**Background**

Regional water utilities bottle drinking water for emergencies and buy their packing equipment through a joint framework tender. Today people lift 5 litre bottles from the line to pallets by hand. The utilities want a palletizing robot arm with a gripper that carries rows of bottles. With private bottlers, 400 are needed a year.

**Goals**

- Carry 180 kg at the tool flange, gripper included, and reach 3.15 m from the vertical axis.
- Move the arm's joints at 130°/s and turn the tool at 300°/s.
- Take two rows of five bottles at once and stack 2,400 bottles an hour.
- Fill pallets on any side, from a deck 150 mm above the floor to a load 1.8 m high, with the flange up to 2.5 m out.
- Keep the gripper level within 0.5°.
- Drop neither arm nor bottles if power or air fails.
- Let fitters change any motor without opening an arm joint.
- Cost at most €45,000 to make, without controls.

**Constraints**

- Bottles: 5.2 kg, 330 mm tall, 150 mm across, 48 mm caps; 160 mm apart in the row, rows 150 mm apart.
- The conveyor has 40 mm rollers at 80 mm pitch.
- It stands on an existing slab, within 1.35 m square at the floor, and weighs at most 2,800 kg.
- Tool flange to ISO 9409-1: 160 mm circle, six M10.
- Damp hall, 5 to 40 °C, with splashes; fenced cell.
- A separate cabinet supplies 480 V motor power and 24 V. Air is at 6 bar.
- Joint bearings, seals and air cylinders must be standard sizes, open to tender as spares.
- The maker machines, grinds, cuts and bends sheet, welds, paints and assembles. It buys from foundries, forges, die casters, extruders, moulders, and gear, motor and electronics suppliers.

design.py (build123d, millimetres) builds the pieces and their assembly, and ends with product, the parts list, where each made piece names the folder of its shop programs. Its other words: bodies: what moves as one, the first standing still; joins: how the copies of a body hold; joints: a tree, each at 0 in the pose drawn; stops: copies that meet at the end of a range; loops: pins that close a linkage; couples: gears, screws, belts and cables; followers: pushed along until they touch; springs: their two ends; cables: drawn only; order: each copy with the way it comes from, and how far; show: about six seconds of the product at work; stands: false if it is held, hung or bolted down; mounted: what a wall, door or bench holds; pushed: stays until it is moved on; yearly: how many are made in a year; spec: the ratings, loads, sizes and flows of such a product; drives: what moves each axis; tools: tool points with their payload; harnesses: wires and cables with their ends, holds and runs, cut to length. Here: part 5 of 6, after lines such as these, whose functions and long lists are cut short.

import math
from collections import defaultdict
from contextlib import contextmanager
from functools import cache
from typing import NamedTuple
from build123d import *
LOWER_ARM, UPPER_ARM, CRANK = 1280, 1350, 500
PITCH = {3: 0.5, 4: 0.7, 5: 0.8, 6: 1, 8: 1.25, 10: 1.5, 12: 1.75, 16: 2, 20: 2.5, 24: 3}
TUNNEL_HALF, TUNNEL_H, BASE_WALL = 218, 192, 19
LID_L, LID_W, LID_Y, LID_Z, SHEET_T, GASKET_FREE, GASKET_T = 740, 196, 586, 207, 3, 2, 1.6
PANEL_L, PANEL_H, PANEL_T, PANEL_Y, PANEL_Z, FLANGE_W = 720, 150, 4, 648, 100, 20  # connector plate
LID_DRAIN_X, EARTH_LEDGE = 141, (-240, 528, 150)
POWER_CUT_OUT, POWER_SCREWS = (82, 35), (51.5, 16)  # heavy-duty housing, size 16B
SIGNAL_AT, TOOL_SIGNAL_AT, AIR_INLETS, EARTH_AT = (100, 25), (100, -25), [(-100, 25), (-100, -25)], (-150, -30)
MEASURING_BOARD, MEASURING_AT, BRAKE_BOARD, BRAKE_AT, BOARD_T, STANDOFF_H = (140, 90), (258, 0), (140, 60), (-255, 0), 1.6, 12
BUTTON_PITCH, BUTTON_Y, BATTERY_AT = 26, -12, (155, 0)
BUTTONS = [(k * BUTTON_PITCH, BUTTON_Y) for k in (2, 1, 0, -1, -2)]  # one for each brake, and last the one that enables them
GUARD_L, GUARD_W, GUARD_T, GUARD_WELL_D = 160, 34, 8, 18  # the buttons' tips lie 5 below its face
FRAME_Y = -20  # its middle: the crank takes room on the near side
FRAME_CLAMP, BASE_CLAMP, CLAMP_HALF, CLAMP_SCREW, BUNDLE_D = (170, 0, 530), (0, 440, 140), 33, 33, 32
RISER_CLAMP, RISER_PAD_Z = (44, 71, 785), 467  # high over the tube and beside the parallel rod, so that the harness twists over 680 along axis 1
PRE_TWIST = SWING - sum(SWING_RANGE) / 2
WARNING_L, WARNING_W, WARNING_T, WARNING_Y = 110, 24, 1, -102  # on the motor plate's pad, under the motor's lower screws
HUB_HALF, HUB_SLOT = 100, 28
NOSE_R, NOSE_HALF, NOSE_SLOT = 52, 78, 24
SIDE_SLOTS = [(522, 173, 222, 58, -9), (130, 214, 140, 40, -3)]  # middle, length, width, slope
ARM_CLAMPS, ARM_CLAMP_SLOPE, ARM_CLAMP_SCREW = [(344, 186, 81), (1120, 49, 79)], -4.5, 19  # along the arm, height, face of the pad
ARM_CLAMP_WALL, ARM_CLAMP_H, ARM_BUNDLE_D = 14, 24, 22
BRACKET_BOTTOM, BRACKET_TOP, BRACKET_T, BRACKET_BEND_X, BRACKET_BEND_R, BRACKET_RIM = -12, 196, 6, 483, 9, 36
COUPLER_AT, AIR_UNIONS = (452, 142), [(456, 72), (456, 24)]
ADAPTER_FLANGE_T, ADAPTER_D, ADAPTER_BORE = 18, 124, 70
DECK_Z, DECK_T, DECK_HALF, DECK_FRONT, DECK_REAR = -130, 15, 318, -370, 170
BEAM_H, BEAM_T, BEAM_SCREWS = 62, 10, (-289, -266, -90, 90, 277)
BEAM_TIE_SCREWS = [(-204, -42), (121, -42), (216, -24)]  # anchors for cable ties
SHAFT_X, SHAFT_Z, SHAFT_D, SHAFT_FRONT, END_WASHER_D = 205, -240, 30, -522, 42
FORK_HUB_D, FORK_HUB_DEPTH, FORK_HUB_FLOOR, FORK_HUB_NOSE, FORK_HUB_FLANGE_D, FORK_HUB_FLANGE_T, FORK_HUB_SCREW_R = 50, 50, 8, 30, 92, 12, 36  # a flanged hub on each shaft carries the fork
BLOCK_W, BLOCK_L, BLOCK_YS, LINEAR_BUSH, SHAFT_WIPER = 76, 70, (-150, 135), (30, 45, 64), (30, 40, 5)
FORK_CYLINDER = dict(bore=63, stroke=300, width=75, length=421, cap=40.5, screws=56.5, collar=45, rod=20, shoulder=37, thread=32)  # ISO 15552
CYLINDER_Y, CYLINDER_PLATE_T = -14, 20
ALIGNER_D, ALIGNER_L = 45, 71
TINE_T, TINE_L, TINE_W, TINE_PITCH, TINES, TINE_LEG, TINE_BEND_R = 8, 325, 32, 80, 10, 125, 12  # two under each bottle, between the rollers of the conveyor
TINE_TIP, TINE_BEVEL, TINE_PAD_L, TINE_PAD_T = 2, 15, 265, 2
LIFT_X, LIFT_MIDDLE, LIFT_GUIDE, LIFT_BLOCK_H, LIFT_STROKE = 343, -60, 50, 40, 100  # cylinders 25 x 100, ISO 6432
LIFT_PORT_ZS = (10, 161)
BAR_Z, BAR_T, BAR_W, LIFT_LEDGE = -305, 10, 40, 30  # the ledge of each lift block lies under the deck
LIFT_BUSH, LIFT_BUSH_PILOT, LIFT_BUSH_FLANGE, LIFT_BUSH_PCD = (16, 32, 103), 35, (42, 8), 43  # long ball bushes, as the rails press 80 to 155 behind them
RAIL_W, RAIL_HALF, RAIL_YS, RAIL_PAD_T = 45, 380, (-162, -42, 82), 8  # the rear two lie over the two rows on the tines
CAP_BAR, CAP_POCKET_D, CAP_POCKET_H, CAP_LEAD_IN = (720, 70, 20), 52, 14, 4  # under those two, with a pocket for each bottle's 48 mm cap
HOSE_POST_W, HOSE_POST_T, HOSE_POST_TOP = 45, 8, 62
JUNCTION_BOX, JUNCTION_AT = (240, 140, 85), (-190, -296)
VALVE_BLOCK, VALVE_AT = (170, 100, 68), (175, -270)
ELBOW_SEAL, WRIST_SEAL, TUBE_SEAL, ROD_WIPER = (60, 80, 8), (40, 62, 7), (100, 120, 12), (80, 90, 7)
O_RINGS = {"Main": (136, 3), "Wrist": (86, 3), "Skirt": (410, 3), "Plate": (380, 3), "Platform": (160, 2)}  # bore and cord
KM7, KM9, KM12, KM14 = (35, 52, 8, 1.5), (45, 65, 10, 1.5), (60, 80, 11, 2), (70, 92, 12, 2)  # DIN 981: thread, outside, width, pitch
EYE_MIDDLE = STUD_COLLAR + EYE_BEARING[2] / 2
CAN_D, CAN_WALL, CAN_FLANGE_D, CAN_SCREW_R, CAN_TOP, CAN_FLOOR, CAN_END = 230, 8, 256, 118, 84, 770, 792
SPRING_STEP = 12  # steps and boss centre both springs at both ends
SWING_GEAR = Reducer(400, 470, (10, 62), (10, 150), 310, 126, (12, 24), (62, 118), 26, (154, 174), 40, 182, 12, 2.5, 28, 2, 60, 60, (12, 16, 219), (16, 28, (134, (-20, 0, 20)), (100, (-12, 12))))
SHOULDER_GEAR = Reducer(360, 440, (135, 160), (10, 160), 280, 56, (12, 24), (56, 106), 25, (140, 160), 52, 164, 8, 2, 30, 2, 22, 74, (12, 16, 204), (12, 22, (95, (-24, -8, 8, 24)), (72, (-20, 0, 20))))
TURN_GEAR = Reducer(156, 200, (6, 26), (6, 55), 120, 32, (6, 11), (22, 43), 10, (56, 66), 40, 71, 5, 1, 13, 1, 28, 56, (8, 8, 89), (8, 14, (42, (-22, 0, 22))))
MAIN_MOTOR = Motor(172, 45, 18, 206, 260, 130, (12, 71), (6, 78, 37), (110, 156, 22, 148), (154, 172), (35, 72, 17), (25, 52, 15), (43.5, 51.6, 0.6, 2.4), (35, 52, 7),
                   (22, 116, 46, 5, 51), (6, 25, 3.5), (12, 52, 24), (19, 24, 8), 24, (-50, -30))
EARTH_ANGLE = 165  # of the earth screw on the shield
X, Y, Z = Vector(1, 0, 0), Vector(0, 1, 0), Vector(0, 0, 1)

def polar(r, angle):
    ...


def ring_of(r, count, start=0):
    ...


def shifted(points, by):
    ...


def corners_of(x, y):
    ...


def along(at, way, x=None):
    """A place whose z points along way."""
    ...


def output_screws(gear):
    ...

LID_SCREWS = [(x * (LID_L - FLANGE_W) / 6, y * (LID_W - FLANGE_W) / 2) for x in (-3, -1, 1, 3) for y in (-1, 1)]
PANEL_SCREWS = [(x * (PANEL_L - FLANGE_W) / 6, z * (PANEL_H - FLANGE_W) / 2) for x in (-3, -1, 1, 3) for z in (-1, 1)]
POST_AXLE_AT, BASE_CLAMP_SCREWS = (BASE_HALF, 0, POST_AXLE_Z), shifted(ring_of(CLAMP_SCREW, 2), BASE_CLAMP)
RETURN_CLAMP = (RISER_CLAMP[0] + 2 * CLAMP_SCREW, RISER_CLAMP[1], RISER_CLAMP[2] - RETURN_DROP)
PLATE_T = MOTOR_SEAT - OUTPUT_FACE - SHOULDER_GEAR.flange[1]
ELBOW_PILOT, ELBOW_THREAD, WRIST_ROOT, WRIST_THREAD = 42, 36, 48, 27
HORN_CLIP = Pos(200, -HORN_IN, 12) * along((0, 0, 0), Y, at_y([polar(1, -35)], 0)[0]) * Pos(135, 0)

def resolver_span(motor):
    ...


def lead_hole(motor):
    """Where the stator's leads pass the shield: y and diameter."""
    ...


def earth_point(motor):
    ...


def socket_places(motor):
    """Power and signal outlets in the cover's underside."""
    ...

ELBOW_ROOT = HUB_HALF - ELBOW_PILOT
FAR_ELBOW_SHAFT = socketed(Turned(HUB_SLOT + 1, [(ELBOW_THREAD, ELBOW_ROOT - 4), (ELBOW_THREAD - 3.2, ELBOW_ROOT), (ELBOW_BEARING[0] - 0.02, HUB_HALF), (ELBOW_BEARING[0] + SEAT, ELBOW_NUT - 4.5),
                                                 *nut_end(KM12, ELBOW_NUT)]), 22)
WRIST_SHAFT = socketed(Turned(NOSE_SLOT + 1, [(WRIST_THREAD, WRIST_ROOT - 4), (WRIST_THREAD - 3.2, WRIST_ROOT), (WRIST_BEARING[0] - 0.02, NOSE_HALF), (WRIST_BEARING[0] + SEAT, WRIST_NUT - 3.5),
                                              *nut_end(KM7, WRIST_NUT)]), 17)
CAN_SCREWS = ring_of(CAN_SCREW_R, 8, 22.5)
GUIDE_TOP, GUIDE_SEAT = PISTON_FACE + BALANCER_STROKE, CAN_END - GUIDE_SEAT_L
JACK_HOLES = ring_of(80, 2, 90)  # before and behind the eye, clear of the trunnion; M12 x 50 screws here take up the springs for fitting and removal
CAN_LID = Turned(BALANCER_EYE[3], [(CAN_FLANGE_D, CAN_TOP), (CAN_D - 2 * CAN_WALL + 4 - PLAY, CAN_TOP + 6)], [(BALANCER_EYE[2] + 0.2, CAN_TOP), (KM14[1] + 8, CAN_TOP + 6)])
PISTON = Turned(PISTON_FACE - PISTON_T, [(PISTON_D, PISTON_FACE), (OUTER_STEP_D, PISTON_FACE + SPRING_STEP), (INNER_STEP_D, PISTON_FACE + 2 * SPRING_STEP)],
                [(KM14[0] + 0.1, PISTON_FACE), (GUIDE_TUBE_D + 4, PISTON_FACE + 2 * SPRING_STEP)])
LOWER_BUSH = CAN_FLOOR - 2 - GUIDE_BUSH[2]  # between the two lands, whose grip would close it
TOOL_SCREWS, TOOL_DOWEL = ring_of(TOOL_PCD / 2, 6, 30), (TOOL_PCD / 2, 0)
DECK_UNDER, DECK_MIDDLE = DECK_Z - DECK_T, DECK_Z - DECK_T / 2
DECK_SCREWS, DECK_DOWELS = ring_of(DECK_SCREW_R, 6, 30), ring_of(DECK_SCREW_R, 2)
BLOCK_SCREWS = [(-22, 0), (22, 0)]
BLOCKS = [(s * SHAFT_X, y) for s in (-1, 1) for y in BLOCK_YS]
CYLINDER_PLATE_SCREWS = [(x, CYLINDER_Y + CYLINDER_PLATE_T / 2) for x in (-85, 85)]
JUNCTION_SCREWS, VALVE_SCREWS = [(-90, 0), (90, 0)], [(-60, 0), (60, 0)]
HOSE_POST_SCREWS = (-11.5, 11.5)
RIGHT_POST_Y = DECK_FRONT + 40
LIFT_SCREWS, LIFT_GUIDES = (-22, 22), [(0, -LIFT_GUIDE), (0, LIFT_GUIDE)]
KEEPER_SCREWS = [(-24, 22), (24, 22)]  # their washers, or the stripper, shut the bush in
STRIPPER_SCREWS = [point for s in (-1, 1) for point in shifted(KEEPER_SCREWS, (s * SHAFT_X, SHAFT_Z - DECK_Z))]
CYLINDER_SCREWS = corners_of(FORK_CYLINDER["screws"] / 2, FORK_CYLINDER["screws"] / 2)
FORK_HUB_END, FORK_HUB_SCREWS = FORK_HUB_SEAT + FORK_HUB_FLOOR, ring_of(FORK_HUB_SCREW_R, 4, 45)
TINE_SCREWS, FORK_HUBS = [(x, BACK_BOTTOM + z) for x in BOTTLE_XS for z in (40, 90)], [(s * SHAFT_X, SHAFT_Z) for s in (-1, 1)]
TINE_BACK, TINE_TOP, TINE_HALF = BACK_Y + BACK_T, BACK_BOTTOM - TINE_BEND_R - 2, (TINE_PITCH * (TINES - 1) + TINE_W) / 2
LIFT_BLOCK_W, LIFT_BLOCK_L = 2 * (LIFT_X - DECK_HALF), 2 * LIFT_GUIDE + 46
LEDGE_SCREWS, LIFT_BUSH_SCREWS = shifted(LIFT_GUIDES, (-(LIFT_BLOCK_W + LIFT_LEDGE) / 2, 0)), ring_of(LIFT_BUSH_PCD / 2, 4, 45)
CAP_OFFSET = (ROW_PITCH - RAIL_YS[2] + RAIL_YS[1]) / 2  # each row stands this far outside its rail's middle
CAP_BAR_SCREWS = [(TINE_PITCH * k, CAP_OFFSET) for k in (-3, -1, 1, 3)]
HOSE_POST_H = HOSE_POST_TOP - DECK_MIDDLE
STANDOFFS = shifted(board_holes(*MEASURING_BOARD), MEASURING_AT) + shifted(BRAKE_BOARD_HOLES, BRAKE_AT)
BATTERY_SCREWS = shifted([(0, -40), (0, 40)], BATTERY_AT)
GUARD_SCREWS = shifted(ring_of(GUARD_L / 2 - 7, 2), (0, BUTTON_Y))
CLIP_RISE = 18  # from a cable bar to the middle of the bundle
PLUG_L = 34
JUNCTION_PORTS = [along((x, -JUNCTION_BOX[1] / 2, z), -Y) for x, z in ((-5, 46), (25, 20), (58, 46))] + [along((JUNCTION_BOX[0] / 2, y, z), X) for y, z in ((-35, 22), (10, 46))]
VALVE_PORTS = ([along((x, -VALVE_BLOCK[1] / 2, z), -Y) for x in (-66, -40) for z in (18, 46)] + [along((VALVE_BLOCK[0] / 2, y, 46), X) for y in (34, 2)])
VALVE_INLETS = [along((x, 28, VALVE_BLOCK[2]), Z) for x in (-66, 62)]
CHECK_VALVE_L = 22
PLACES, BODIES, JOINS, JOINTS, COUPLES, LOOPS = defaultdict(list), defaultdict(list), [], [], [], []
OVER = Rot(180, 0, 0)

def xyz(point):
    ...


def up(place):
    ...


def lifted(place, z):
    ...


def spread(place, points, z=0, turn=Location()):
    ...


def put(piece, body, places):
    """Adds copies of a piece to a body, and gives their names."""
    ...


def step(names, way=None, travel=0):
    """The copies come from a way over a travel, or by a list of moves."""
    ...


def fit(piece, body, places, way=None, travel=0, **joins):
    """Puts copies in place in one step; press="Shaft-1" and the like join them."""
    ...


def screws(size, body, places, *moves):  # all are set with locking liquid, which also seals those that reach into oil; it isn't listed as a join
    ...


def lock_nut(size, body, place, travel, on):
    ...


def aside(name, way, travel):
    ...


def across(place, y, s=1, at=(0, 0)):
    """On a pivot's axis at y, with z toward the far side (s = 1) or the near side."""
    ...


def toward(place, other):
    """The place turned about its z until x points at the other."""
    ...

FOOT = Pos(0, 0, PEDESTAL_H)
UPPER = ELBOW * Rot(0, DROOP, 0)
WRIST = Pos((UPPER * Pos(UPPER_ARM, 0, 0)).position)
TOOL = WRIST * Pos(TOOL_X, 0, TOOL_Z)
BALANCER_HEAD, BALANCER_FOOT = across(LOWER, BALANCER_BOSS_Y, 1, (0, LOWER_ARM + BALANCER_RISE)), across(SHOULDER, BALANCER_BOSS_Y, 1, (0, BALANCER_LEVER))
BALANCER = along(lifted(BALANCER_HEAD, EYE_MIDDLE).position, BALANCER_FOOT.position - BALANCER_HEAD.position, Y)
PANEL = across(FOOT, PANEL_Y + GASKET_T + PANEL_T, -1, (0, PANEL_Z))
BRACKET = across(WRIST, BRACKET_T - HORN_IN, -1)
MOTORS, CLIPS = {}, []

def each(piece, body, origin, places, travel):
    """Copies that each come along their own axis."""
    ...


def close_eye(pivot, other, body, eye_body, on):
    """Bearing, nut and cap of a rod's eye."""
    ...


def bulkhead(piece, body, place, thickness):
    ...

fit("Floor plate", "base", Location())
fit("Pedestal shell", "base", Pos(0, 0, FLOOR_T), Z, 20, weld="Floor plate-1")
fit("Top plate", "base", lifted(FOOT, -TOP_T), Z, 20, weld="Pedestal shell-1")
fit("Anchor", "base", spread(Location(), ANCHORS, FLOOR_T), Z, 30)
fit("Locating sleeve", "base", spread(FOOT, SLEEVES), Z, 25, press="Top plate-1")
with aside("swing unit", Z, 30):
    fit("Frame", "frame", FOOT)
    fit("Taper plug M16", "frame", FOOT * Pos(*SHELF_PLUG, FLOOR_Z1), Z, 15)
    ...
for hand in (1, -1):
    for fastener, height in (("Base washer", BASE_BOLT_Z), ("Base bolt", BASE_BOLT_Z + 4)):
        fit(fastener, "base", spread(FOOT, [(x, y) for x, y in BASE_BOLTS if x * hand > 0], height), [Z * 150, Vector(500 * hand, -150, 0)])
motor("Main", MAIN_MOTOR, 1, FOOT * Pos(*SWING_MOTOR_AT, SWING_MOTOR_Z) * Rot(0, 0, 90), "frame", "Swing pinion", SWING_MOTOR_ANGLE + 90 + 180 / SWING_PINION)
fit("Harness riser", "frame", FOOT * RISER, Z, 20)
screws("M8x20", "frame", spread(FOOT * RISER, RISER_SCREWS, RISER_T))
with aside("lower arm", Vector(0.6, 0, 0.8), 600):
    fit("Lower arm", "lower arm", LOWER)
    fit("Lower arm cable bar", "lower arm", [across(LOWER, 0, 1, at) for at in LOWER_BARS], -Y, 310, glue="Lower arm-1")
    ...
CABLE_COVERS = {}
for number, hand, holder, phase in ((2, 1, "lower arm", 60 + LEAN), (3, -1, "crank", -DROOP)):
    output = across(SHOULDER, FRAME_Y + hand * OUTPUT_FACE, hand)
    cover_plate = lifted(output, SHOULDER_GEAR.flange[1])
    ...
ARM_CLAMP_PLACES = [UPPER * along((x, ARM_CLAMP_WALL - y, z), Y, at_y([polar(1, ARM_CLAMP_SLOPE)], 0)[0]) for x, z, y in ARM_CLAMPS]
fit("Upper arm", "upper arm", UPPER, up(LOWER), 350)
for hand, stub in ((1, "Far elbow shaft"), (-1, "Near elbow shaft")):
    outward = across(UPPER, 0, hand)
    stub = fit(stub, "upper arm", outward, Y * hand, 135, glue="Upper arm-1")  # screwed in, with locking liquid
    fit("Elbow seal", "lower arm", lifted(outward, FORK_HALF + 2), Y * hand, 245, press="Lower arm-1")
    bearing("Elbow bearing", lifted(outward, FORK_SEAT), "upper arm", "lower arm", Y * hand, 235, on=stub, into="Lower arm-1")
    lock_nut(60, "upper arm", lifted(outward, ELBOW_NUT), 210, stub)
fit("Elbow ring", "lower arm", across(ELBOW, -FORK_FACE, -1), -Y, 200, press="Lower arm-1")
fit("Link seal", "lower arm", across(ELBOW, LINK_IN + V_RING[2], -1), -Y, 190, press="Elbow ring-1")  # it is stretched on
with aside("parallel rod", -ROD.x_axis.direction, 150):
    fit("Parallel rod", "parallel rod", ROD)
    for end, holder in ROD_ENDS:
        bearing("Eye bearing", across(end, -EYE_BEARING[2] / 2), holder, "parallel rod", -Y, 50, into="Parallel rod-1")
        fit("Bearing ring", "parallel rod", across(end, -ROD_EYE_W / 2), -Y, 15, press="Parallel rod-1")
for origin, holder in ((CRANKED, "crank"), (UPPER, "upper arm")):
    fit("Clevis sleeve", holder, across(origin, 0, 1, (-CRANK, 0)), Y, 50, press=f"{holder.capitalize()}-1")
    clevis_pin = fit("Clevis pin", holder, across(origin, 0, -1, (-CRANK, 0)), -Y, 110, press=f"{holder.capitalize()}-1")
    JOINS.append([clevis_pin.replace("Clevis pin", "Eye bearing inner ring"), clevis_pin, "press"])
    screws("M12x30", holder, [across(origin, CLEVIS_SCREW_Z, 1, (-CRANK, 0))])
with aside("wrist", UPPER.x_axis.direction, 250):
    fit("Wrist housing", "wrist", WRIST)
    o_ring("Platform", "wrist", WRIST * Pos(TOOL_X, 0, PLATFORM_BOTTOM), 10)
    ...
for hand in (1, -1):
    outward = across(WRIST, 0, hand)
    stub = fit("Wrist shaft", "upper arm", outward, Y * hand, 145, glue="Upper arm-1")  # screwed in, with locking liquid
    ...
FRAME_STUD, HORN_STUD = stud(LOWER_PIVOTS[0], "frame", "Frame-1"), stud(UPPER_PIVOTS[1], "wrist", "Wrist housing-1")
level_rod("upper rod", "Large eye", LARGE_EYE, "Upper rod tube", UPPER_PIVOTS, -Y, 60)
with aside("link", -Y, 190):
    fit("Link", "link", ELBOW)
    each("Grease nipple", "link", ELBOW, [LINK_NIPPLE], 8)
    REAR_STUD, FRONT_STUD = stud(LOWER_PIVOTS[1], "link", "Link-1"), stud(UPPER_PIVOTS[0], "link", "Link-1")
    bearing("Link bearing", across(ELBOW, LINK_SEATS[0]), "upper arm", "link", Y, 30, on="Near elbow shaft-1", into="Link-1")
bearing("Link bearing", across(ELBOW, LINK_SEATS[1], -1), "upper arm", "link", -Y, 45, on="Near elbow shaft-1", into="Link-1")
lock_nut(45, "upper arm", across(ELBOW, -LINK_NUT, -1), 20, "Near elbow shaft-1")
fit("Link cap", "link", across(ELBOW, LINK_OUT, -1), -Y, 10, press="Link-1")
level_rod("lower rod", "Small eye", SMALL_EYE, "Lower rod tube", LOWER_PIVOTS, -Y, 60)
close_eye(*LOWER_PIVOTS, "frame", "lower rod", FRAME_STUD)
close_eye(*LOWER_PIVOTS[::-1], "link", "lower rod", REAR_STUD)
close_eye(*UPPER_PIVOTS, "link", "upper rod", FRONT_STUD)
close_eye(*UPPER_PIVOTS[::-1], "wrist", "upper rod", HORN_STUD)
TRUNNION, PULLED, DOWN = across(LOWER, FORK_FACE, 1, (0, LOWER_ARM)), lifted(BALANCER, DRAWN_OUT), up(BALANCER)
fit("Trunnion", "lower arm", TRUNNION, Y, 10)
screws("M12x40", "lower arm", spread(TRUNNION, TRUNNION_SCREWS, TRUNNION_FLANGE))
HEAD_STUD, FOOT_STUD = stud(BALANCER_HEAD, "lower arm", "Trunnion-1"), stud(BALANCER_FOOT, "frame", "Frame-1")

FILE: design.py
with aside("balancer", Y, 60):
    fit("Balancer can", "can", BALANCER)
    fit("Guide tube", "can", BALANCER, -DOWN, 720, press="Balancer can-1")
    fit("Guide bush", "can", lifted(BALANCER, GUIDE_TOP), -DOWN, 390, press="Guide tube-1")
    fit("Guide bush", "can", lifted(BALANCER, LOWER_BUSH), DOWN, 70, press="Guide tube-1")
    fit("Rod wiper", "can", lifted(BALANCER, CAN_END - ROD_WIPER[2]), DOWN, 10, press="Guide tube-1")
    with aside("pull rod", DOWN, 710):
        fit("Pull rod", "pull rod", PULLED)
        fit("Balancer eye", "pull rod", lifted(toward(BALANCER_FOOT, BALANCER_HEAD), EYE_MIDDLE), DOWN, 25, weld="Pull rod-1")
    for inside, rise in (("Inner spring", SPRING_STEP), ("Outer spring", 0)):
        fit(inside, "can", lifted(BALANCER, CAN_FLOOR - rise) * OVER, -DOWN, 700)
    fit("Balancer piston", "pull rod", PULLED, -DOWN, 60)
    lock_nut(70, "pull rod", lifted(PULLED, PISTON.start) * OVER, 40, "Pull rod-1")  # while a press holds the springs down
    with aside("balancer lid", -DOWN, 15):
        fit("Balancer lid", "can", BALANCER)
        fit("Balancer eye", "can", lifted(toward(BALANCER_HEAD, BALANCER_FOOT), EYE_MIDDLE), -DOWN, 25, weld="Balancer lid-1")
    screws("M8x30", "can", spread(BALANCER, CAN_SCREWS, CAN_LID.start, OVER))
    fit("Lid plug", "can", spread(BALANCER, JACK_HOLES, CAN_LID.start, OVER), -DOWN, 15)
close_eye(BALANCER_HEAD, BALANCER_FOOT, "lower arm", "can", HEAD_STUD)
close_eye(BALANCER_FOOT, BALANCER_HEAD, "frame", "pull rod", FOOT_STUD)
for number, motor_plate in enumerate(PLACES["Motor plate"]):  # stuck on over the paint; each stays when its motor is changed
    fit("Prop warning", "frame", motor_plate * Pos(0, WARNING_Y, PLATE_T), up(motor_plate), 15, glue=f"Motor plate-{number + 1}")

# ---- Connector plate and lid
BOARD_Z = PANEL_T + STANDOFF_H
fit("Connector gasket", "base", lifted(PANEL, PANEL_T + GASKET_T - GASKET_FREE), Y, 70)
with aside("connector plate", Y, 110):
    fit("Connector plate", "base", PANEL)
    fit("Power socket", "base", PANEL * OVER, Y, 20)
    screws("M4x8", "base", spread(PANEL, corners_of(*POWER_SCREWS), -4, OVER))
    for fitting, holes in (("Signal socket", (SIGNAL_AT, TOOL_SIGNAL_AT)), ("Air union", AIR_INLETS)):
        for hole in spread(PANEL, holes, 0, OVER):
            bulkhead(fitting, "base", hole, PANEL_T)
    fit("Earth screw", "base", PANEL * Pos(*EARTH_AT, PANEL_T), -Y, 25)
    for height in (0, -5.2):  # the site's bonding lead goes between them
        fit("Earth nut", "base", PANEL * Pos(*EARTH_AT, height) * OVER, Y, 20)
    fit("Standoff", "base", spread(PANEL, STANDOFFS, PANEL_T), -Y, 8)
    fit("Button guard", "base", PANEL * Pos(*BRAKE_AT, -GUARD_T), Y, 10)
    screws("M4x12", "base", spread(PANEL, shifted(GUARD_SCREWS, BRAKE_AT), -GUARD_T, OVER))
    fit("Measuring board", "base", PANEL * Pos(*MEASURING_AT, BOARD_Z), -Y, 10)
    with aside("brake release", -Y, 25):
        fit("Brake board", "base", PANEL * Pos(*BRAKE_AT, BOARD_Z))
        fit("Release button", "base", spread(PANEL, shifted(BUTTONS, BRAKE_AT), BOARD_Z, OVER), Y, 10, solder="Brake board-1")
    screws("M3x6", "base", spread(PANEL, STANDOFFS, BOARD_Z + BOARD_T))
    fit("Battery", "base", PANEL * Pos(*BATTERY_AT, PANEL_T), -Y, 30)
    screws("M4x8", "base", spread(PANEL, BATTERY_SCREWS, PANEL_T + 4))
fit("Panel screw", "base", spread(PANEL, PANEL_SCREWS, 0, OVER), Y, 20)
# The clamps are shut on the harness once it is laid: the base's, reached through the lid's opening, with the lower lay mark at its split on the stop post's side,
# and the riser's with the upper lay mark at the notch. As the robot stands, that takes a quarter turn of the bundle, anticlockwise from above.
screws("M6x12", "base", [FOOT * Pos(EARTH_LEDGE)])
fit("Base clamp", "base", FOOT * Pos(BASE_CLAMP), [Z * -3, Y * 120, Z * 150])
screws("M6x80", "base", spread(FOOT, BASE_CLAMP_SCREWS, TUNNEL_H))
for clamp, way_out in ((FOOT * Pos(FRAME_CLAMP) * Rot(0, 0, 90), [Y * -50, Vector(-540, -60, 0)]),
                       (FOOT * along(RISER_CLAMP, -Y), [X * -420]), (FOOT * along(RETURN_CLAMP, -Y), [Y * -90, Vector(-480, -60, 0)])):
    fit("Harness clamp", "frame", clamp, [up(clamp) * 10, *way_out])
    screws("M6x70", "frame", spread(clamp, ring_of(CLAMP_SCREW, 2), CLAMP_HALF - 6), up(clamp) * 10, *way_out)
for clamp in ARM_CLAMP_PLACES:  # they go in through the long slot
    fit("Arm clamp", "upper arm", clamp, [Y * 40, (UPPER * Pos(SIDE_SLOTS[0][0], clamp.position.Y, SIDE_SLOTS[0][1])).position - clamp.position, Y * -120])
    fit("Clamp screw", "upper arm", spread(clamp, ring_of(ARM_CLAMP_SCREW, 2, 90), -ARM_CLAMP_WALL, OVER), -Y, 30)
LID = FOOT * Pos(0, LID_Y, LID_Z)
fit("Lid gasket", "base", LID, Z, 15)
fit("Base lid", "base", lifted(LID, GASKET_T), Z, 15)
fit("Cover screw", "base", spread(LID, LID_SCREWS, GASKET_T + SHEET_T), [Z * 30, Y * 300])

# ---- Gripper
FORK_AT = across(TOOL, CYLINDER_Y, 1, (0, SHAFT_Z)) * Rot(0, 0, 180)
FORK_PORTS = [FORK_AT * along((FORK_CYLINDER["width"] / 2, 0, z), X) for z in (FORK_CYLINDER["cap"] / 2 - FORK_CYLINDER["length"], -FORK_CYLINDER["cap"] / 2)]
SWITCHES = [FORK_AT * Rot(0, 0, 180) * Pos(FORK_CYLINDER["width"] / 2, 0, z) for z in (-360, -60)]
LIFTS = [TOOL * Pos(hand * LIFT_X, LIFT_MIDDLE, DECK_Z) for hand in (1, -1)]
LIFT_BARRELS = [lift * Rot(0, 0, turn) for lift, turn in zip(LIFTS, (55, -55))]
LIFT_PORTS = [barrel * along((0, -15, z), -Y) for barrel in LIFT_BARRELS for z in LIFT_PORT_ZS]
JUNCTION, VALVES = TOOL * Pos(*JUNCTION_AT, DECK_Z), TOOL * Pos(*VALVE_AT, DECK_Z)
HOSE_POSTS = [across(TOOL, DECK_FRONT - BEAM_T, -1, (sum(BEAM_SCREWS[:2]) / 2, DECK_MIDDLE)), TOOL * along((DECK_HALF, RIGHT_POST_Y, DECK_MIDDLE), X)]
HOSE_CLAMPS = [post * Pos(0, HOSE_POST_H - 20, HOSE_POST_T) for post in HOSE_POSTS]
with aside("gripper", -Z, 20):
    fit("Deck", "tool", lifted(TOOL, DECK_UNDER))
    fit("Tool dowel", "tool", spread(TOOL, DECK_DOWELS, DECK_Z - 12), Z, 15, press="Deck-1")
    fit("Block dowel", "tool", spread(TOOL, BLOCKS, DECK_UNDER - 10), -Z, 15, press="Deck-1")
    fit("Adapter", "tool", TOOL, Z, 15)
    fit("Deck washer", "tool", spread(TOOL, DECK_SCREWS, DECK_UNDER, OVER), -Z, 10)
    screws("M10x40", "tool", spread(TOOL, DECK_SCREWS, DECK_UNDER - 2, OVER))
    for fitting, origin, holes in (("Junction box", JUNCTION, JUNCTION_SCREWS), ("Valve block", VALVES, VALVE_SCREWS)):
        fit(fitting, "tool", origin, Z, 10)
        screws("M6x25", "tool", spread(origin, holes, -DECK_T, OVER))
    for fitting, holes in (("Fork air fitting", VALVE_PORTS[:2]), ("Small air fitting", VALVE_PORTS[2:]), ("Check valve", VALVE_INLETS)):  # the check valves keep the grip if a hose bursts
        each(fitting, "tool", VALVES, holes, 8)
    for x, y in BLOCKS:
        block = across(TOOL, y - BLOCK_L / 2, 1, (x, SHAFT_Z))
        with aside(f"bush block {len(PLACES['Bush block']) + 1}", -Z, 10):
            holder = fit("Bush block", "tool", block)
            fit("Shaft wiper", "tool", block, -Y, 10, press=holder)
            fit("Linear bush", "tool", lifted(block, BLOCK_L - LINEAR_BUSH[2] - 0.2), Y, 70)
            if y < 0:
                fit("Keeper washer", "tool", spread(block, KEEPER_SCREWS, BLOCK_L), Y, 10)
                screws("M8x16", "tool", spread(block, KEEPER_SCREWS, BLOCK_L + 2))
        screws("M10x35", "tool", spread(TOOL, shifted(BLOCK_SCREWS, (x, y)), DECK_Z))
    fit("Cylinder plate", "tool", across(TOOL, CYLINDER_Y + CYLINDER_PLATE_T, -1, (0, SHAFT_Z)), -Z, 10)
    screws("M10x35", "tool", spread(TOOL, CYLINDER_PLATE_SCREWS, DECK_Z))
    BEAM, STRIPPER = (across(TOOL, y, -1, (0, DECK_Z)) for y in (DECK_FRONT, DECK_REAR + BEAM_T))
    fit("Stripper", "tool", STRIPPER, Y, 40)
    screws("M6x20", "tool", spread(STRIPPER, [(x, -DECK_T / 2) for x in BEAM_SCREWS], 0, OVER))
    screws("M8x25", "tool", spread(STRIPPER, STRIPPER_SCREWS, 0, OVER))
    fit("Beam", "tool", BEAM, -Y, 200)
    screws("M6x20", "tool", spread(BEAM, [(x, -DECK_T / 2) for x in BEAM_SCREWS[2:]], BEAM_T))
    fit("Panel screw", "tool", spread(BEAM, BEAM_TIE_SCREWS, BEAM_T), -Y, 20)
    for post, clamp, length in zip(HOSE_POSTS, HOSE_CLAMPS, (30, 20)):
        fit("Hose post", "tool", post, up(post), 10)
        screws(f"M6x{length}", "tool", spread(post, [(x, 0) for x in HOSE_POST_SCREWS], HOSE_POST_T))
        fit("Hose clamp", "tool", clamp, up(post), 10)
        screws("M6x35", "tool", spread(clamp, ring_of(13, 2), 27))
    for lift, barrel, turn in zip(LIFTS, LIFT_BARRELS, (0, 180)):
        block = lift * Rot(0, 0, turn)
        fit("Lift block", "tool", block, block.x_axis.direction, 40)
        screws("M8x35", "tool", spread(block, LEDGE_SCREWS))
        screws("M6x60", "tool", [block * along((LIFT_BLOCK_W / 2, y, -DECK_T / 2), X) for y in LIFT_SCREWS])
        for bush in spread(lift, LIFT_GUIDES, -LIFT_BLOCK_H):
            fit("Lift bush", "tool", bush, -Z, 40)
            screws("M5x20", "tool", spread(bush, LIFT_BUSH_SCREWS, -LIFT_BUSH_FLANGE[1], OVER))
        step(put("Lift cylinder", "tool", barrel) + put("Lift piston", "hold-down", lift), Z, 55)
        fit("Rod coupler", "hold-down", lifted(lift, BAR_Z - DECK_Z), -Z, 30)
        fit("Guide rod", "hold-down", spread(lift, LIFT_GUIDES, BAR_Z - DECK_Z), -Z, 220)
        fit("Cross bar", "hold-down", lift * Pos(0, -LIFT_MIDDLE, BAR_Z - BAR_T - DECK_Z), -Z, 10)
        screws("M8x25", "hold-down", spread(lift, LIFT_GUIDES, BAR_Z - BAR_T - DECK_Z, OVER))
        screws("M5x12", "hold-down", [lifted(lift, BAR_Z - BAR_T - DECK_Z + 5.5) * OVER])
    for port in LIFT_PORTS:
        fit("Small air fitting", "tool", port, up(port), 8)
screws("M10x35", "tool", spread(TOOL, TOOL_SCREWS, -ADAPTER_FLANGE_T, OVER), Z * -140)
step(put("Fork cylinder", "tool", FORK_AT) + put("Fork piston", "fork", FORK_AT), -Y, 80)
screws("M8x35", "tool", spread(FORK_AT, CYLINDER_SCREWS, CYLINDER_PLATE_T))
fit("Large air fitting", "tool", FORK_PORTS, X, 8)
fit("Cylinder switch", "tool", SWITCHES, -X, 8)
fit("Switch screw", "tool", [switch * along((1, 0, 10), X) for switch in SWITCHES], -X, 8)
fit("Rod aligner", "fork", lifted(FORK_AT, FORK_CYLINDER["shoulder"]), Y, 170)
fit("Push rod", "fork", lifted(FORK_AT, FORK_CYLINDER["shoulder"] + ALIGNER_L), Y, 100)
FORK_BACK, SHAFT_ENDS = across(TOOL, TINE_BACK, -1), [across(TOOL, SHAFT_FRONT, -1, at) for at in FORK_HUBS]
with aside("fork", Y, 720):
    fit("Fork back", "fork", FORK_BACK)
    for number, (hub, tip) in enumerate(zip(spread(FORK_BACK, FORK_HUBS, 0, OVER), SHAFT_ENDS)):
        with aside(f"guide shaft {number + 1}", Y, 760):
            fit("Guide shaft", "fork", tip * OVER, -Y, 60, press=fit("Fork hub", "fork", hub))
            screws("M12x25", "fork", [lifted(hub, FORK_HUB_END)])
        screws("M10x30", "fork", spread(hub, FORK_HUB_SCREWS, FORK_HUB_FLANGE_T))
fit("End washer", "fork", SHAFT_ENDS, -Y, 10)
screws("M12x25", "fork", [lifted(tip, 5) for tip in SHAFT_ENDS])
fit("Fork washer", "fork", FORK_BACK * Pos(0, SHAFT_Z) * OVER, Y, 10)
screws("M12x45", "fork", [FORK_BACK * Pos(0, SHAFT_Z, -2.5) * OVER])
for number, y in enumerate(RAIL_YS):
    rail_top, rail_screws = TOOL * Pos(0, y, BAR_Z - BAR_T), ring_of(LIFT_X, 2)
    with aside(f"rail {number + 1}", -Z, 10):
        holder = fit("Rail", "hold-down", rail_top * along((-RAIL_HALF, 0, -RAIL_W / 2), X))
        if number:
            cap_bar = rail_top * Rot(0, 0, 180 * (number - 1)) * Pos(0, -CAP_OFFSET, -RAIL_W - CAP_BAR[2])
            for x, _ in CAP_BAR_SCREWS:
                fit("Slot nut", "hold-down", rail_top * Pos(x, 0, 6 - RAIL_W) * OVER, X, 650)
            fit("Cap bar", "hold-down", cap_bar, -Z, 10)
            screws("M8x20", "hold-down", spread(cap_bar, CAP_BAR_SCREWS, CAP_BAR[2] - BAR_T, OVER))
        else:
            fit("Rail pad", "hold-down", lifted(rail_top, -RAIL_W - RAIL_PAD_T), -Z, 10, glue=holder)
        for hand, nut in zip((1, -1), spread(rail_top, rail_screws, -6)):
            fit("Slot nut", "hold-down", nut, X * hand, 55)
    for hand, head in zip((1, -1), spread(rail_top, rail_screws, BAR_T)):
        screws("M8x20", "hold-down", [head], X * hand * 150)
with aside("tines", Y, 350):
    fit("Tines", "fork", TOOL)
    fit("Tine pad", "fork", spread(TOOL, [(TINE_PITCH * k + TINE_W / 2 - TINE_HALF, DECK_REAR - TINE_PAD_L / 2) for k in range(TINES)], TINE_TOP), Z, 10, glue="Tines-1")
screws("M8x25", "fork", spread(FORK_BACK, TINE_SCREWS, -TINE_T, OVER))
TOOL_PLUGS = [BRACKET * Pos(*COUPLER_AT, BRACKET_T - 16) * OVER, lifted(JUNCTION * JUNCTION_PORTS[0], 14)]
for holder, plug in zip(("wrist", "tool"), TOOL_PLUGS):
    fit("Tool cable plug", holder, plug, up(plug), 10)


# ================================================================ Wiring
# The cabinet is left out. Its supplies arrive at the connector plate:
#   480 V three-phase from the four drives, 21 A each and 53 A for a second (axis 4: 5 A and 13 A), 14 A at most over a cycle, through the power socket to each stator;
#     the cabinet fuses them, and the stop circuit's two contactors cut them; earth goes to a screw of its own in each motor, on the connector plate and in the base
#   24 V brake outputs, 0.8 A each, and the thermistor inputs, through a screened cable of their own to each motor
#   24 V, 3 A release supply, fused at 4 A in the cabinet, to the brake board, whose buttons free one brake each while its enable button is held
#   24 V, 0.15 A and the serial link through the signal socket to the measuring board, which feeds and reads the four resolvers;
#     7.2 V from the battery keeps their counts, at 0.25 mA; each of the two has a fuse on the board
#   24 V, 0.5 A, four valve outputs and three switch inputs through the tool socket and the tool cable to the gripper's junction box
#   air at 6 bar through two hoses to the valves of fork and hold-down
# The harness is free of twist at the middle of axis 1's swing, and twists alike to either end. It has a lay mark at the base's clamp and one at the riser's,
# both on the same side of the straight bundle. The motors' phases are single cores; every core and cable that passes the axis is of torsion grade,
# none is over 6 across, and they lie loose with the two hoses, without braid or ties, from one of these clamps to the other.
HARNESSES = []
TORSION = "+-360 deg/m"
COLOURS = ("white", "brown", "green", "yellow", "grey", "pink", "blue", "red", "black")
TOOL_NETS = ("T24V", "T0V", "FORK_OUT", "FORK_IN", "PRESS", "RAISE", "IS_PRESSED", "IS_IN", "IS_OUT")
M23_PINS = ("1", "4", "3", "2", "A", "B", "C", "D")  # U, V, W, earth, brake and thermistor; 2 is the leading earth contact, bonded to the shell
M17_PINS = ("1", "2", "3", "PE", "4", "5", "6", "7")
LINK_NETS = ("+24V", "GND", "LINK_A", "LINK_B")


def end(on, by, place, **more):
    return {"on": on, "by": by, "at": xyz(place), "out": xyz(up(place)), "row": xyz(place.x_axis.direction), **more}


def hold(place, **by):
    return {**by, "at": xyz(place), "along": xyz(up(place))}


def clamped(place, clamp):
    return hold(place, by=clamp, after=clamp)


def marked(place, clamp):
    """A clamp in which the bundle's lay mark faces along the place's x."""
    return {**clamped(place, clamp), "row": xyz(place.x_axis.direction)}


def led(place, *points):
    return [xyz(place * Pos(point)) for point in points]


def tied(*via):
    return {"via": list(via), "cover": "ties"}

def sleeved(colour, *via):
    return {"via": list(via), "cover": f"{colour} sleeve"}


def cable(kind, d, start, finish, nets, amps=0.1, first_pin=1):
    return {"kind": kind, "d": d, "from": start, "to": finish, "cores": [[net, str(first_pin + k), str(k + 1), COLOURS[k], amps] for k, net in enumerate(nets)]}


def hose(start, finish, d=10, colour="grey"):
    return {"kind": f"{colour} PU hose {d}x{ {10: 7, 8: 6, 6: 4}[d]}", "d": d, "from": start, "to": finish}


def harness(name, ends, runs, holds=None, **more):
    HARNESSES.append({"name": name, "ends": ends, "holds": holds or {}, "runs": runs, **more})


def motor_cores(n):
    """Net, colour, section and amps of a motor cable's cores."""
    mm2, amps = (4, 21) if n < 4 else (1, 5)
    return [(f"U{n}", "brown", mm2, amps), (f"V{n}", "black", mm2, amps), (f"W{n}", "grey", mm2, amps), ("PE", "green-yellow", mm2, 0),
            (f"BRAKE{n}", "red", 0.5, 0.8), ("B0V", "blue", 0.5, 0.8), (f"PTC{n}A", "white", 0.25, 0.01), (f"PTC{n}B", "pink", 0.25, 0.01)]


def motor_pins(n):
    return M23_PINS if n < 4 else M17_PINS


def brake_cable(n):
    cores = [[net, str(8 * n - 7 + k), motor_pins(n)[k], f"{colour} {mm2} mm2", amps] for k, (net, colour, mm2, amps) in enumerate(motor_cores(n))]
    return {"kind": f"4x0.5 screened torsion robot cable {TORSION}", "d": 5.8, "from": "power", "to": f"motor {n}", "cores": cores[4:]}


def resolver_nets(n):
    """Three twisted pairs, and the drain wire of their screen, which is earthed at the board."""
    return "EXC", "GND", f"SIN{n}", f"SIN{n}_RET", f"COS{n}", f"COS{n}_RET", "SCREEN"


for n, m in MOTORS.items():
    sizes, place = m["sizes"], m["place"]
    (y, _), brake_end, top = lead_hole(sizes), sizes.shield[1] + sizes.brake[2], socket_places(sizes)[0].position.Z
    inlets = [end(socket, "solder", lifted(place * at, -11) * OVER, pitch=pitch) for socket, at, pitch in zip(m["sockets"], socket_places(sizes), (1.8, 1.2))]
    beside, winding, joined_on, brake, earth, coils = (-38, 165, 95, 105, 135, 115) if sizes is MAIN_MOTOR else (-18, 125, 55, 60, 90, 82)  # where they pass the resolver, and their lengths
    sources = ("winding.2", "winding.3", "winding.4", "earth.1", "brake.1", "brake.2", "winding.1", "winding.5")
    harness(f"Motor {n} leads",
            {"socket": inlets[0], "winding": end(m["stator"], "lead", place * Pos(0, y, sizes.stator[3] - 4), pitch=1.5),
             "brake": end(m["brake"], "solder", place * Pos(*polar(sizes.brake[4], 60), brake_end), pitch=2.5),
             "earth": end(m["shield"], "ring M4", place * along(earth_point(sizes), polar(1, EARTH_ANGLE - 102), Z))},
            [["winding", winding, *led(place, (0, y, brake_end - 5), (beside / 2, y - 14, top + 3)), "y", joined_on, "socket"], ["brake", brake, *led(place, (beside / 3, y - 22, top)), "y"],
             ["earth", earth, *led(place, (*polar(y, 128), brake_end - 14), (*polar(y - 2, 126), brake_end + 12)), "y"]],
            {"y": hold(place * along((beside, 0, top), -Y))}, after=m["resolver"],
            wires=[[net, source, f"socket.{motor_pins(n)[k]}", f"{min(mm2, 2.5)} mm2 {colour} PTFE", amps] for k, (source, (net, colour, mm2, amps)) in enumerate(zip(sources, motor_cores(n)))])
    harness(f"Resolver {n} leads", {"socket": inlets[1], "coils": end(m["resolver"], "lead", place * Pos(*polar(0.4 * sizes.resolver[1], 50), resolver_span(sizes)[1]), pitch=1.2)},
            [["coils", coils, "socket"]], after=m["resolver"], wires=[[net, f"coils.{k + 1}", f"socket.{k + 1}", f"AWG28 {COLOURS[k]} PTFE", 0.03] for k, net in enumerate(resolver_nets(n)[:6])])

OUTLETS = {n: [lifted(m["place"] * at, 14) for at in socket_places(m["sizes"])] for n, m in MOTORS.items()}
harness("Arm",
        {"power": end("Connector plate-1", "heavy-duty 36", lifted(PANEL, 14), drawn="Power socket-1", amps=40),
         "earth": end("Connector plate-1", "ring M6", PANEL * along((*EARTH_AT, PANEL_T), Y, Z)),
         "base earth": end("Base-1", "ring M6", FOOT * along(EARTH_LEDGE, (1, 0.3, 0), Z)),
         "tool": end("Connector plate-1", "M17 12", PANEL * Pos(*TOOL_SIGNAL_AT, 11), drawn="Signal socket-2", fitted_in_place=True, keyed="coding key B"),
         "release": {"board": "Brake board-1", "ref": "J1"},
         **{f"board {n}": {"board": "Measuring board-1", "ref": f"J{n}", "keyed": "numbered sleeve"} for n in MOTORS},
         **{f"air {k + 1}": end(f"Air union-{k + 1}", "fitting", PANEL * Pos(*at, 22)) for k, at in enumerate(AIR_INLETS)},
         **{f"{name} {n}": end(socket, plug, outlet) for n, m in MOTORS.items() for name, plug, socket, outlet in zip(("motor", "resolver"), ("M23 8" if n < 4 else "M17 8", "M12 8"), m["sockets"], OUTLETS[n])},
         "connector": end("Tool connector-1", "M12 12", BRACKET * along((COUPLER_AT[0] - 26, COUPLER_AT[1], BRACKET_T + 28), -X, Z), exit=[0, 0, -1]),
         **{f"elbow {k + 1}": end(f"Air elbow-{k + 1}", "fitting", BRACKET * along((x - 28, z, BRACKET_T + 20), -X)) for k, (x, z) in enumerate(AIR_UNIONS)}},
        [tied("power", 215, "base"), ["tool", 250, "base"], ["air 1", 230, "base"], ["air 2", 245, "base"], tied("power", 305, *led(FOOT, (-60, 585, 100), (-200, 575, 110)), "release"),
         ["power", 215, *led(FOOT, (-50, 550, 115), (-140, 590, 130)), "earth"], ["power", 290, "base earth"],
         *[[f"board {n}", 120 + 5 * n, "boards"] for n in MOTORS], tied("boards", 190, "base"),
         ["base", 1155, *led(FOOT, (0, 260, 85), (0, 100, 40), (0, 5, 105), (0, -10, 200), (12, 12, 457), (34, 56, 630)), "riser"],
         tied("riser", 335, *led(FOOT, (92, 71, 858), (138, 71, 800), (118, 71, 710)), "return", 165, *led(FOOT, (108, 55, 570), (122, 14, 535)), "frame"),
         ["frame", 595, *led(FOOT, (285, 0, 565), (360, 0, 700), (345, 0, 880)), "foot"],
         sleeved("black", "frame", 480, *led(FOOT, (250, 50, 515), (215, 118, 500)), "fork 1"),
         *[sleeved("black", "frame", length, *led(FOOT, (275, 60 * hand, 520)), f"cheek {n}") for n, hand, length in ((2, 1, 398), (3, -1, 438))],
         *[sleeved("white", f"cheek {n}", 375, *led(FOOT, (300, FRAME_Y + 500 * hand, 465)), f"fork {n}") for n, hand in ((2, 1), (3, -1))],
         tied("foot", 865, "head"), ["head", 700, *led(UPPER, (15, 0, 20), (110, 0, 160)), "elbow"], tied("elbow", 815, *led(UPPER, (700, -30, 125)), "nose"),
         {"via": ["nose", 365, *led(UPPER, (1260, -12, 28), (1350, -10, 5)), "wrist", 405, *led(WRIST, (125, -80, -178), (190, -132, -188), (280, -135, -165)), "horn"], "cover": "braid"},
         ["horn", 240, *led(WRIST, (380, -145, 20)), "connector"], ["horn", 200, "elbow 1"], ["horn", 155, "elbow 2"],
         sleeved("black", "nose", 385, *led(UPPER, (1260, 10, 32), (1350, 14, 15)), "wrist motor", 430, *led(WRIST, (220, 88, -122), (340, 80, -125)), "fork 4"),
         *[sleeved(colour, f"fork {n}", length, f"motor {n}") for n, colour, length in ((1, "black", 153), (2, "white", 66.5), (3, "white", 66.5), (4, "black", 158))],
         *[[f"fork {n}", length, f"resolver {n}"] for n, length in zip(MOTORS, (165, 96, 96, 158))]],
        {"base": marked(FOOT * along(BASE_CLAMP, -Y, X), "Base clamp-1"), "frame": clamped(FOOT * along(FRAME_CLAMP, X), "Harness clamp-1"),
         "riser": marked(FOOT * along(RISER_CLAMP, Z, X) * Rot(0, 0, PRE_TWIST), "Harness clamp-2"), "return": clamped(FOOT * along(RETURN_CLAMP, -Z), "Harness clamp-3"),
         **{name: hold(place * along((0, 0, CLIP_RISE), X), by=clip) for name, (clip, place) in zip(("foot", "head", "wrist", "wrist motor"), CLIPS)},
         **{name: clamped(ARM_CLAMP_PLACES[k] * along((0, 0, ARM_CLAMP_H), X), f"Arm clamp-{k + 1}") for k, name in enumerate(("elbow", "nose"))},
         "horn": hold(WRIST * HORN_CLIP * along((28, 0, -11), -Y), by="Cable clip-1"),
         **{f"cheek {n}": hold(lifted(place, 3), by=f"Grommet-{n - 1}") for n, place in CABLE_COVERS.items()},
         "boards": hold(FOOT * along((130, 545, 130), -X)), "fork 1": hold(FOOT * along((105, 150, 575), Z)), "fork 4": hold(WRIST * along((470, 10, -60), Z)),
         **{f"fork {n}": hold(OUTLETS[n][0] * Pos(4, 0, 130) * OVER) for n in (2, 3)}},
        wires=[*[[f"BRAKE{n}", f"power.{8 * n - 3}", f"release.{n}", "0.5 mm2 red", 0.8] for n in MOTORS], ["B24V", "power.33", "release.5", "0.5 mm2 orange", 3], ["B0V", "power.34", "release.6", "0.5 mm2 blue", 3],
               ["PE", "power.35", "earth.1", "4 mm2 green-yellow"], ["PE", "power.36", "base earth.1", "4 mm2 green-yellow"],
               *[[net, f"power.{8 * n - 7 + k}", f"motor {n}.{motor_pins(n)[k]}", f"{mm2} mm2 {colour} torsion flex 600 V {TORSION}", amps] for n in MOTORS for k, (net, colour, mm2, amps) in enumerate(motor_cores(n)[:4])]],
        cables=[*[brake_cable(n) for n in MOTORS],
                *[cable(f"3x2x0.14 twisted-pair screened torsion robot cable {TORSION}", 5, f"board {n}", f"resolver {n}", resolver_nets(n), 0.04) for n in MOTORS],
                cable(f"9x0.14 torsion robot cable {TORSION}", 6, "tool", "connector", TOOL_NETS, 0.5), hose("air 1", "elbow 1"), hose("air 2", "elbow 2")], after="@connector plate")
harness("Serial link", {"socket": end("Connector plate-1", "M17 12", PANEL * Pos(*SIGNAL_AT, 11), drawn="Signal socket-1", fitted_in_place=True, keyed="coding key A"), "board": {"board": "Measuring board-1", "ref": "J5"}},
        [{"via": ["socket", 180, "board"], "cover": "twisted"}], wires=[[net, f"socket.{k + 1}", f"board.{k + 1}", f"AWG24 {COLOURS[k]}", 0.15] for k, net in enumerate(LINK_NETS)], after="Battery-1")
harness("Battery leads", {"cells": end("Battery-1", "lead", PANEL * along((BATTERY_AT[0] + 18, -20, PANEL_T + 34), X), pitch=2.5), "board": {"board": "Measuring board-1", "ref": "J6"}},
        [["cells", 85, "board"]], wires=[["VBAT", "cells.1", "board.1", "AWG24 red", 0.02], ["GND", "cells.2", "board.2", "AWG24 black", 0.02]], after="Battery-1")

BOX_SOCKETS = [end("Junction box-1", "M12 8", lifted(JUNCTION * port, 14), keyed="numbered sleeve") for port in JUNCTION_PORTS]
FITTINGS, FORK_FITTINGS = ([end(f"{name}-{k + 1}", "fitting", lifted(place, 16)) for k, place in enumerate(PLACES[name])] for name in ("Small air fitting", "Fork air fitting"))
harness("Valve cable", {"box": BOX_SOCKETS[4], "valves": end("Valve block-1", "M12 8", VALVES * along((-VALVE_BLOCK[0] / 2 - 14, -20, 34), -X))}, [["box", 56, "valves"]],
        cables=[cable("grey 7x0.14 cable", 5, "box", "valves", TOOL_NETS[:7], 0.05)])
for k, (switch, net) in enumerate(zip(SWITCHES, TOOL_NETS[7:])):
    harness(f"Switch cable {k + 1}", {"box": BOX_SOCKETS[k + 1], "switch": end(f"Cylinder switch-{k + 1}", "mould", switch * along((1, 0, -15), (0.4, 0, -1)))},
            [["box", (230, 530)[k], *led(TOOL, (-120 + 25 * k, -455, -165), (-65, -400, -215 - 10 * k), *[(-55, -200, -222)] * k), "switch"]], cables=[cable("grey 3x0.14 cable", 3.5, "box", "switch", (*TOOL_NETS[:2], net), 0.02)])
for k, port in enumerate(FORK_PORTS):
    harness(f"Fork hose {k + 1}", {"valve": FORK_FITTINGS[k], "cylinder": end(f"Large air fitting-{k + 1}", "fitting", lifted(port, 16))},
            [["valve", (245, 650)[k], *led(TOOL, *([(100, -410, -125), (105, -440, -195)], [(115, -425, -110), (125, -430, -200), (120, -330, -235), (110, -100, -240)])[k]), "cylinder"]], cables=[hose("valve", "cylinder", 8)])
LIFT_WAYS = [(2, 245, [(340, -225, -95), (395, -140, -115)]), (3, 320, [(350, -255, -65), (400, -150, 15)]),
             (0, 730, [(120, -365, -112), (40, -352, -120), (0, -240, -115), (-150, -195, -100), (-330, -175, -90), (-390, -125, -105)]),
             (1, 835, [(125, -385, -78), (35, -360, -62), (-10, -255, -58), (-150, -205, -50), (-345, -190, -15), (-402, -130, 20)])]
for k, (valve, length, points) in enumerate(LIFT_WAYS):
    harness(f"Lift hose {k + 1}", {"valve": FITTINGS[valve], "cylinder": FITTINGS[4 + k]}, [["valve", length, *led(TOOL, *points), "cylinder"]], cables=[hose("valve", "cylinder", 6)])

# Three ready-made spiral lines cross axis 4. They are heat-set to their coils, and are not cut to length or laid like the harnesses.
COIL_R, COIL_PITCH, COIL_D, COIL_STEPS = 22, 26, 10, 6


def coiled(turns_on_wrist, *middle):
    """Stations of a coil round a curve at the tool."""
    curve, out, stations = Edge.make_spline([Vector(point) for point in middle]), X, []
    count = COIL_STEPS * round(curve.length / COIL_PITCH)
    for k in range(count + 1):
        ahead = curve % (k / count)
        out = (out - ahead * out.dot(ahead)).normalized()
        radial = out.rotate(Axis((0, 0, 0), ahead), 360 * k / COIL_STEPS)
        place = TOOL * along(curve @ (k / count) + radial * COIL_R, ahead.cross(radial) * 2 * math.pi * COIL_R + ahead * COIL_PITCH)
        stations.append(station("wrist" if k <= COIL_STEPS * turns_on_wrist else "tool", place))
    return stations


def station(body, place):
    return [body, xyz(place), xyz(up(place))]


def spiral_line(start, coil, *tail):
    return {"d": COIL_D, "finish": "#9a9da0 plastic", "through": [station("wrist", start), *coil, *[station("tool", place) for place in tail]]}


POSTS = [[clamp * along((0, y, 13.5), -Y) for y in (18, -18)] for clamp in HOSE_CLAMPS]
AIR_OUTLETS = [BRACKET * Pos(*at, BRACKET_T - 22) * OVER for at in AIR_UNIONS]
AIR_ENDS = [lifted(VALVES * inlet, CHECK_VALVE_L) * OVER for inlet in VALVE_INLETS]
SPIRAL_LINES = [
    spiral_line(lifted(TOOL_PLUGS[0], PLUG_L), [station("wrist", TOOL * along((214, -18, 345), (0.2, 0, -1))),
                                                *coiled(3, (209, -50, 240), (168, -72, 168), (128, -150, 105), (10, -215, 53), (-116, -280, 38), (-187, -350, 60), (-236, -392, 82))],
                *POSTS[0], TOOL * along((-268, -432, -55), (0.4, -0.6, -0.7)), TOOL * along((-225, -455, -82), X), lifted(TOOL_PLUGS[1], PLUG_L) * OVER),
    spiral_line(AIR_OUTLETS[0], coiled(2, (258, -5, 280), (272, -45, 215), (268, -120, 155), (264, -220, 92), (272, -295, 62)),
                *POSTS[1], TOOL * along((332, -368, 0), (-0.7, -0.7, -0.1)), TOOL * along((250, -350, 2), (-1, 0.6, 0)), TOOL * along((140, -268, -2), (-1, 0.8, -0.2)), AIR_ENDS[0]),
    spiral_line(AIR_OUTLETS[1], coiled(3, (165, 10, 255), (170, 50, 170), (178, 0, 70), (160, -100, 0), (185, -190, -12)), AIR_ENDS[1])]


# ================================================================ Bill of pieces
WHITE, GREY, DARK, BLACKENED = "#ecece8 paint", "#8b8e91 paint", "dark grey paint", "blackened steel"
IRON, MILD, ALLOY, C45, LIGHT, RUBBER = "ductile iron", "mild steel S235", "alloy steel 42CrMo4", "steel C45", "aluminium 6061-T6", "rubber NBR"
PIECES = {}


def made(material, finish, *names):
    PIECES.update({name: {"folder": name.lower().replace(" ", "_"), "material": material, "finish": finish} for name in names})


def bought(name, sold_as, grams, finish="steel", material="steel", threads=None):
    PIECES[name] = {"bought": sold_as, "grams": grams, "finish": finish, "material": material, **({"threads": threads} if threads else {})}


def thread(male, d, pitch, z0, z1, points=((0, 0),), place=Location()):
    return [{"male": male, "d": d, "pitch": pitch, "from": xyz(place * Pos(x, y, z0)), "to": xyz(place * Pos(x, y, z1))} for x, y in points]


def ports(d, pitch, depth, places):
    return [t for place in places for t in thread(False, d, pitch, 0, -depth, place=place)]


def bought_bearing(kind, sold_as, grams):
    for ring, share in (("inner", 0.62), ("outer", 0.38)):
        bought(f"{kind} {ring} ring", sold_as, round(grams * share), "ground steel", "bearing steel 100Cr6")


made(MILD, GREY, "Floor plate", "Pedestal shell", "Top plate")
made(IRON, WHITE, "Base", "Frame", "Motor plate", "Lower arm", "Crank", "Parallel rod", "Upper arm", "Link", "Trunnion", "Wrist housing", "Balancer can")
made("cast steel", WHITE, "Small eye", "Large eye", "Balancer eye")
made(MILD, WHITE, "Lower rod tube", "Upper rod tube", "Balancer lid", "Base lid", "Connector plate", "Bottom plate", "Cable cover", "Elbow ring", "Link cap", "Wrist cap", "Eye cap")
made(MILD, DARK, "Stop post")
made(MILD, "zinc steel", "Cable tube", "Guide tube", "Balancer piston", "Lower arm cable bar", "Wrist cable bar")
made("structural steel S355", "chrome", "Pull rod")
made(ALLOY, "zinc steel", "Near elbow shaft")
made(ALLOY, "steel", "Pivot stud", "Far elbow shaft", "Wrist shaft")
made(ALLOY, WHITE, "Clevis pin")
made(ALLOY, "steel", "Main motor shaft", "Wrist motor shaft")
made(C45, "steel", "Clevis sleeve", "Bearing ring", "Locating sleeve")
made("acetal (POM)", "black plastic", "Tube liner")
made("aluminium 5052-H32", "aluminium", "Wrist bracket")
made(C45, BLACKENED, "Tool disc")
made("hardened shaft steel", "steel", "Guide shaft", "Guide rod")
made(LIGHT, WHITE, "Main motor flange", "Wrist motor flange")
made("aluminium 6063-T6", WHITE, "Main motor housing", "Wrist motor housing")
made("aluminium A356", WHITE, "Main motor cover", "Wrist motor cover")
made(LIGHT, "aluminium", "Main bearing shield", "Wrist bearing shield", "Adapter", "Deck", "Bush block", "Cylinder plate", "Push rod", "End washer", "Rod coupler", "Cross bar", "Hose post")
made(LIGHT, DARK, "Beam", "Fork back", "Lift block")
made("aluminium 6063-T6", "aluminium", "Rail")
made("stainless steel 304", "stainless steel", "Tines")
made(RUBBER, "black rubber", "Lid gasket", "Connector gasket", "Rail pad", "Post cover")
made("FR4", "green plastic", "Measuring board", "Brake board")
made("spring steel", BLACKENED, "Outer spring", "Inner spring")  # hot-coiled and shot-peened 51CrV4 with ground ends
made(LIGHT, DARK, "Stripper")
made(ALLOY, "steel", "Stop axle")
made(MILD, WHITE, "Harness riser")
made(C45, BLACKENED, "Fork hub")
made("acetal (POM)", "black plastic", "Cap bar")
made(LIGHT, "aluminium", "Button guard")
made(RUBBER, "black rubber", "Tine pad")
PIECES["Upper arm"]["threads"] = [t for hand in (-1, 1) for t in thread(False, ELBOW_THREAD, 2, ELBOW_ROOT, HUB_SLOT, place=across(Location(), 0, hand))
                                  + thread(False, WRIST_THREAD, 2, WRIST_ROOT, NOSE_SLOT, place=across(Location(), 0, hand, (UPPER_ARM, 0)))]
PIECES["Wrist shaft"]["threads"] = thread(True, WRIST_THREAD, 2, WRIST_ROOT - 4, WRIST_SHAFT.start)
for stub in ("Far elbow shaft", "Near elbow shaft"):
    PIECES[stub]["threads"] = thread(True, ELBOW_THREAD, 2, ELBOW_ROOT - 4, FAR_ELBOW_SHAFT.start)

SCREW_SIZES = sorted(tuple(map(int, name[7:].split("x"))) for name in PLACES if name.startswith("Screw M"))
PIECES.update({f"Screw M{d}x{length}": {"bought": f"ISO4762 M{d}x{length}"} for d, length in SCREW_SIZES})
PIECES.update({name: {"bought": size} for name, size in (("Cover screw", "ISO7380 M6x12"), ("Panel screw", "ISO7380 M6x16"), ("Clamp screw", "ISO7380 M8x25"),
                                                        ("Earth screw", "ISO4762 M6x20"), ("Base bolt", "ISO4017 M24x110"),
                                                        ("Base washer", "ISO7089 M24"), ("Deck washer", "ISO7089 M10"), ("Block dowel", "ISO2338 8x20"), ("Tool dowel", "ISO2338 10x24"),
                                                        ("Switch screw", "ISO4026 M3x6"), ("Lock screw", "ISO4026 M5x16"), ("Earth nut", "ISO4032 M6"), ("Fork washer", "ISO7089 M12"))})
PIECES.update({f"{ring} O-ring": {"bought": f"ORING {bore}x{cord}", "finish": "black rubber", "material": RUBBER} for ring, (bore, cord) in O_RINGS.items()})
for painted in ("Screw M12x55", "Screw M12x30", "Screw M12x40", "Screw M12x50", "Screw M8x30", "Screw M4x12", "Screw M4x16", "Cover screw"):  # the robot is painted as a whole
    PIECES[painted]["finish"] = WHITE
bought("Axle washer", "large or penny washer ISO7093 M6, 18 x 1.6, zinc steel", 3, WHITE)
bought("Grease nipple", "flush grease nipple DIN 3405 A M6x1, steel", 2, "zinc steel", threads=thread(True, 6, 1, 0, -5.5))
bought("Resolver washer", "large or penny washer M4, 16 x 1.2, zinc steel", 2, "zinc steel")
bought("Keeper washer", "large or penny washer ISO7093 M8, 24 x 2, zinc steel", 6, "zinc steel")
bought("Anchor", "bonded anchor M20 with nut and washer", 220, "zinc steel")
for nut, size, mass in ((KM7, 7, 53), (KM9, 9, 120), (KM12, 12, 170), (KM14, 14, 240)):
    bought(f"Lock nut M{nut[0]}", f"slotted lock nut DIN 981 KM{size}, M{nut[0]}x{nut[3]}", mass, threads=thread(False, nut[0], nut[3], 0, nut[2]))
for label, sizes, rating, masses in (("Swing", SWING_GEAR, "hollow, 4900 N m, with centre gear and pinion, 164:1", (48000, 36000, 1900, 9000, 3800, 350, 900)),
                                     ("Shoulder", SHOULDER_GEAR, "5400 N m, with pinion, 175.9:1", (28000, 32000, 3200, 9500, 2800, 280, 330)),
                                     ("Wrist", TURN_GEAR, "590 N m, with pinion, 81:1", (2400, 2400, 240, 750, 220, 30, 50))):
    sold = f"two-stage cycloidal reducer, {rating}"
    bought(f"{label} reducer case", sold, masses[0], WHITE)
    bought(f"{label} reducer carrier", sold, masses[1], threads=thread(False, sizes.output_screws[0], PITCH[sizes.output_screws[0]], 0, sizes.output_screws[1], output_screws(sizes)))
    for part, mass in (("reducer crankshaft", masses[2]), ("reducer first disc", masses[3]), ("reducer second disc", masses[3]), ("reducer bearing", masses[4]), ("pinion", masses[6])):
        bought(f"{label} {part}", sold, mass)
    bought(f"{label} reducer seal", sold, masses[5], "black rubber", RUBBER)
bought("Centre gear", PIECES["Swing pinion"]["bought"], 9500)
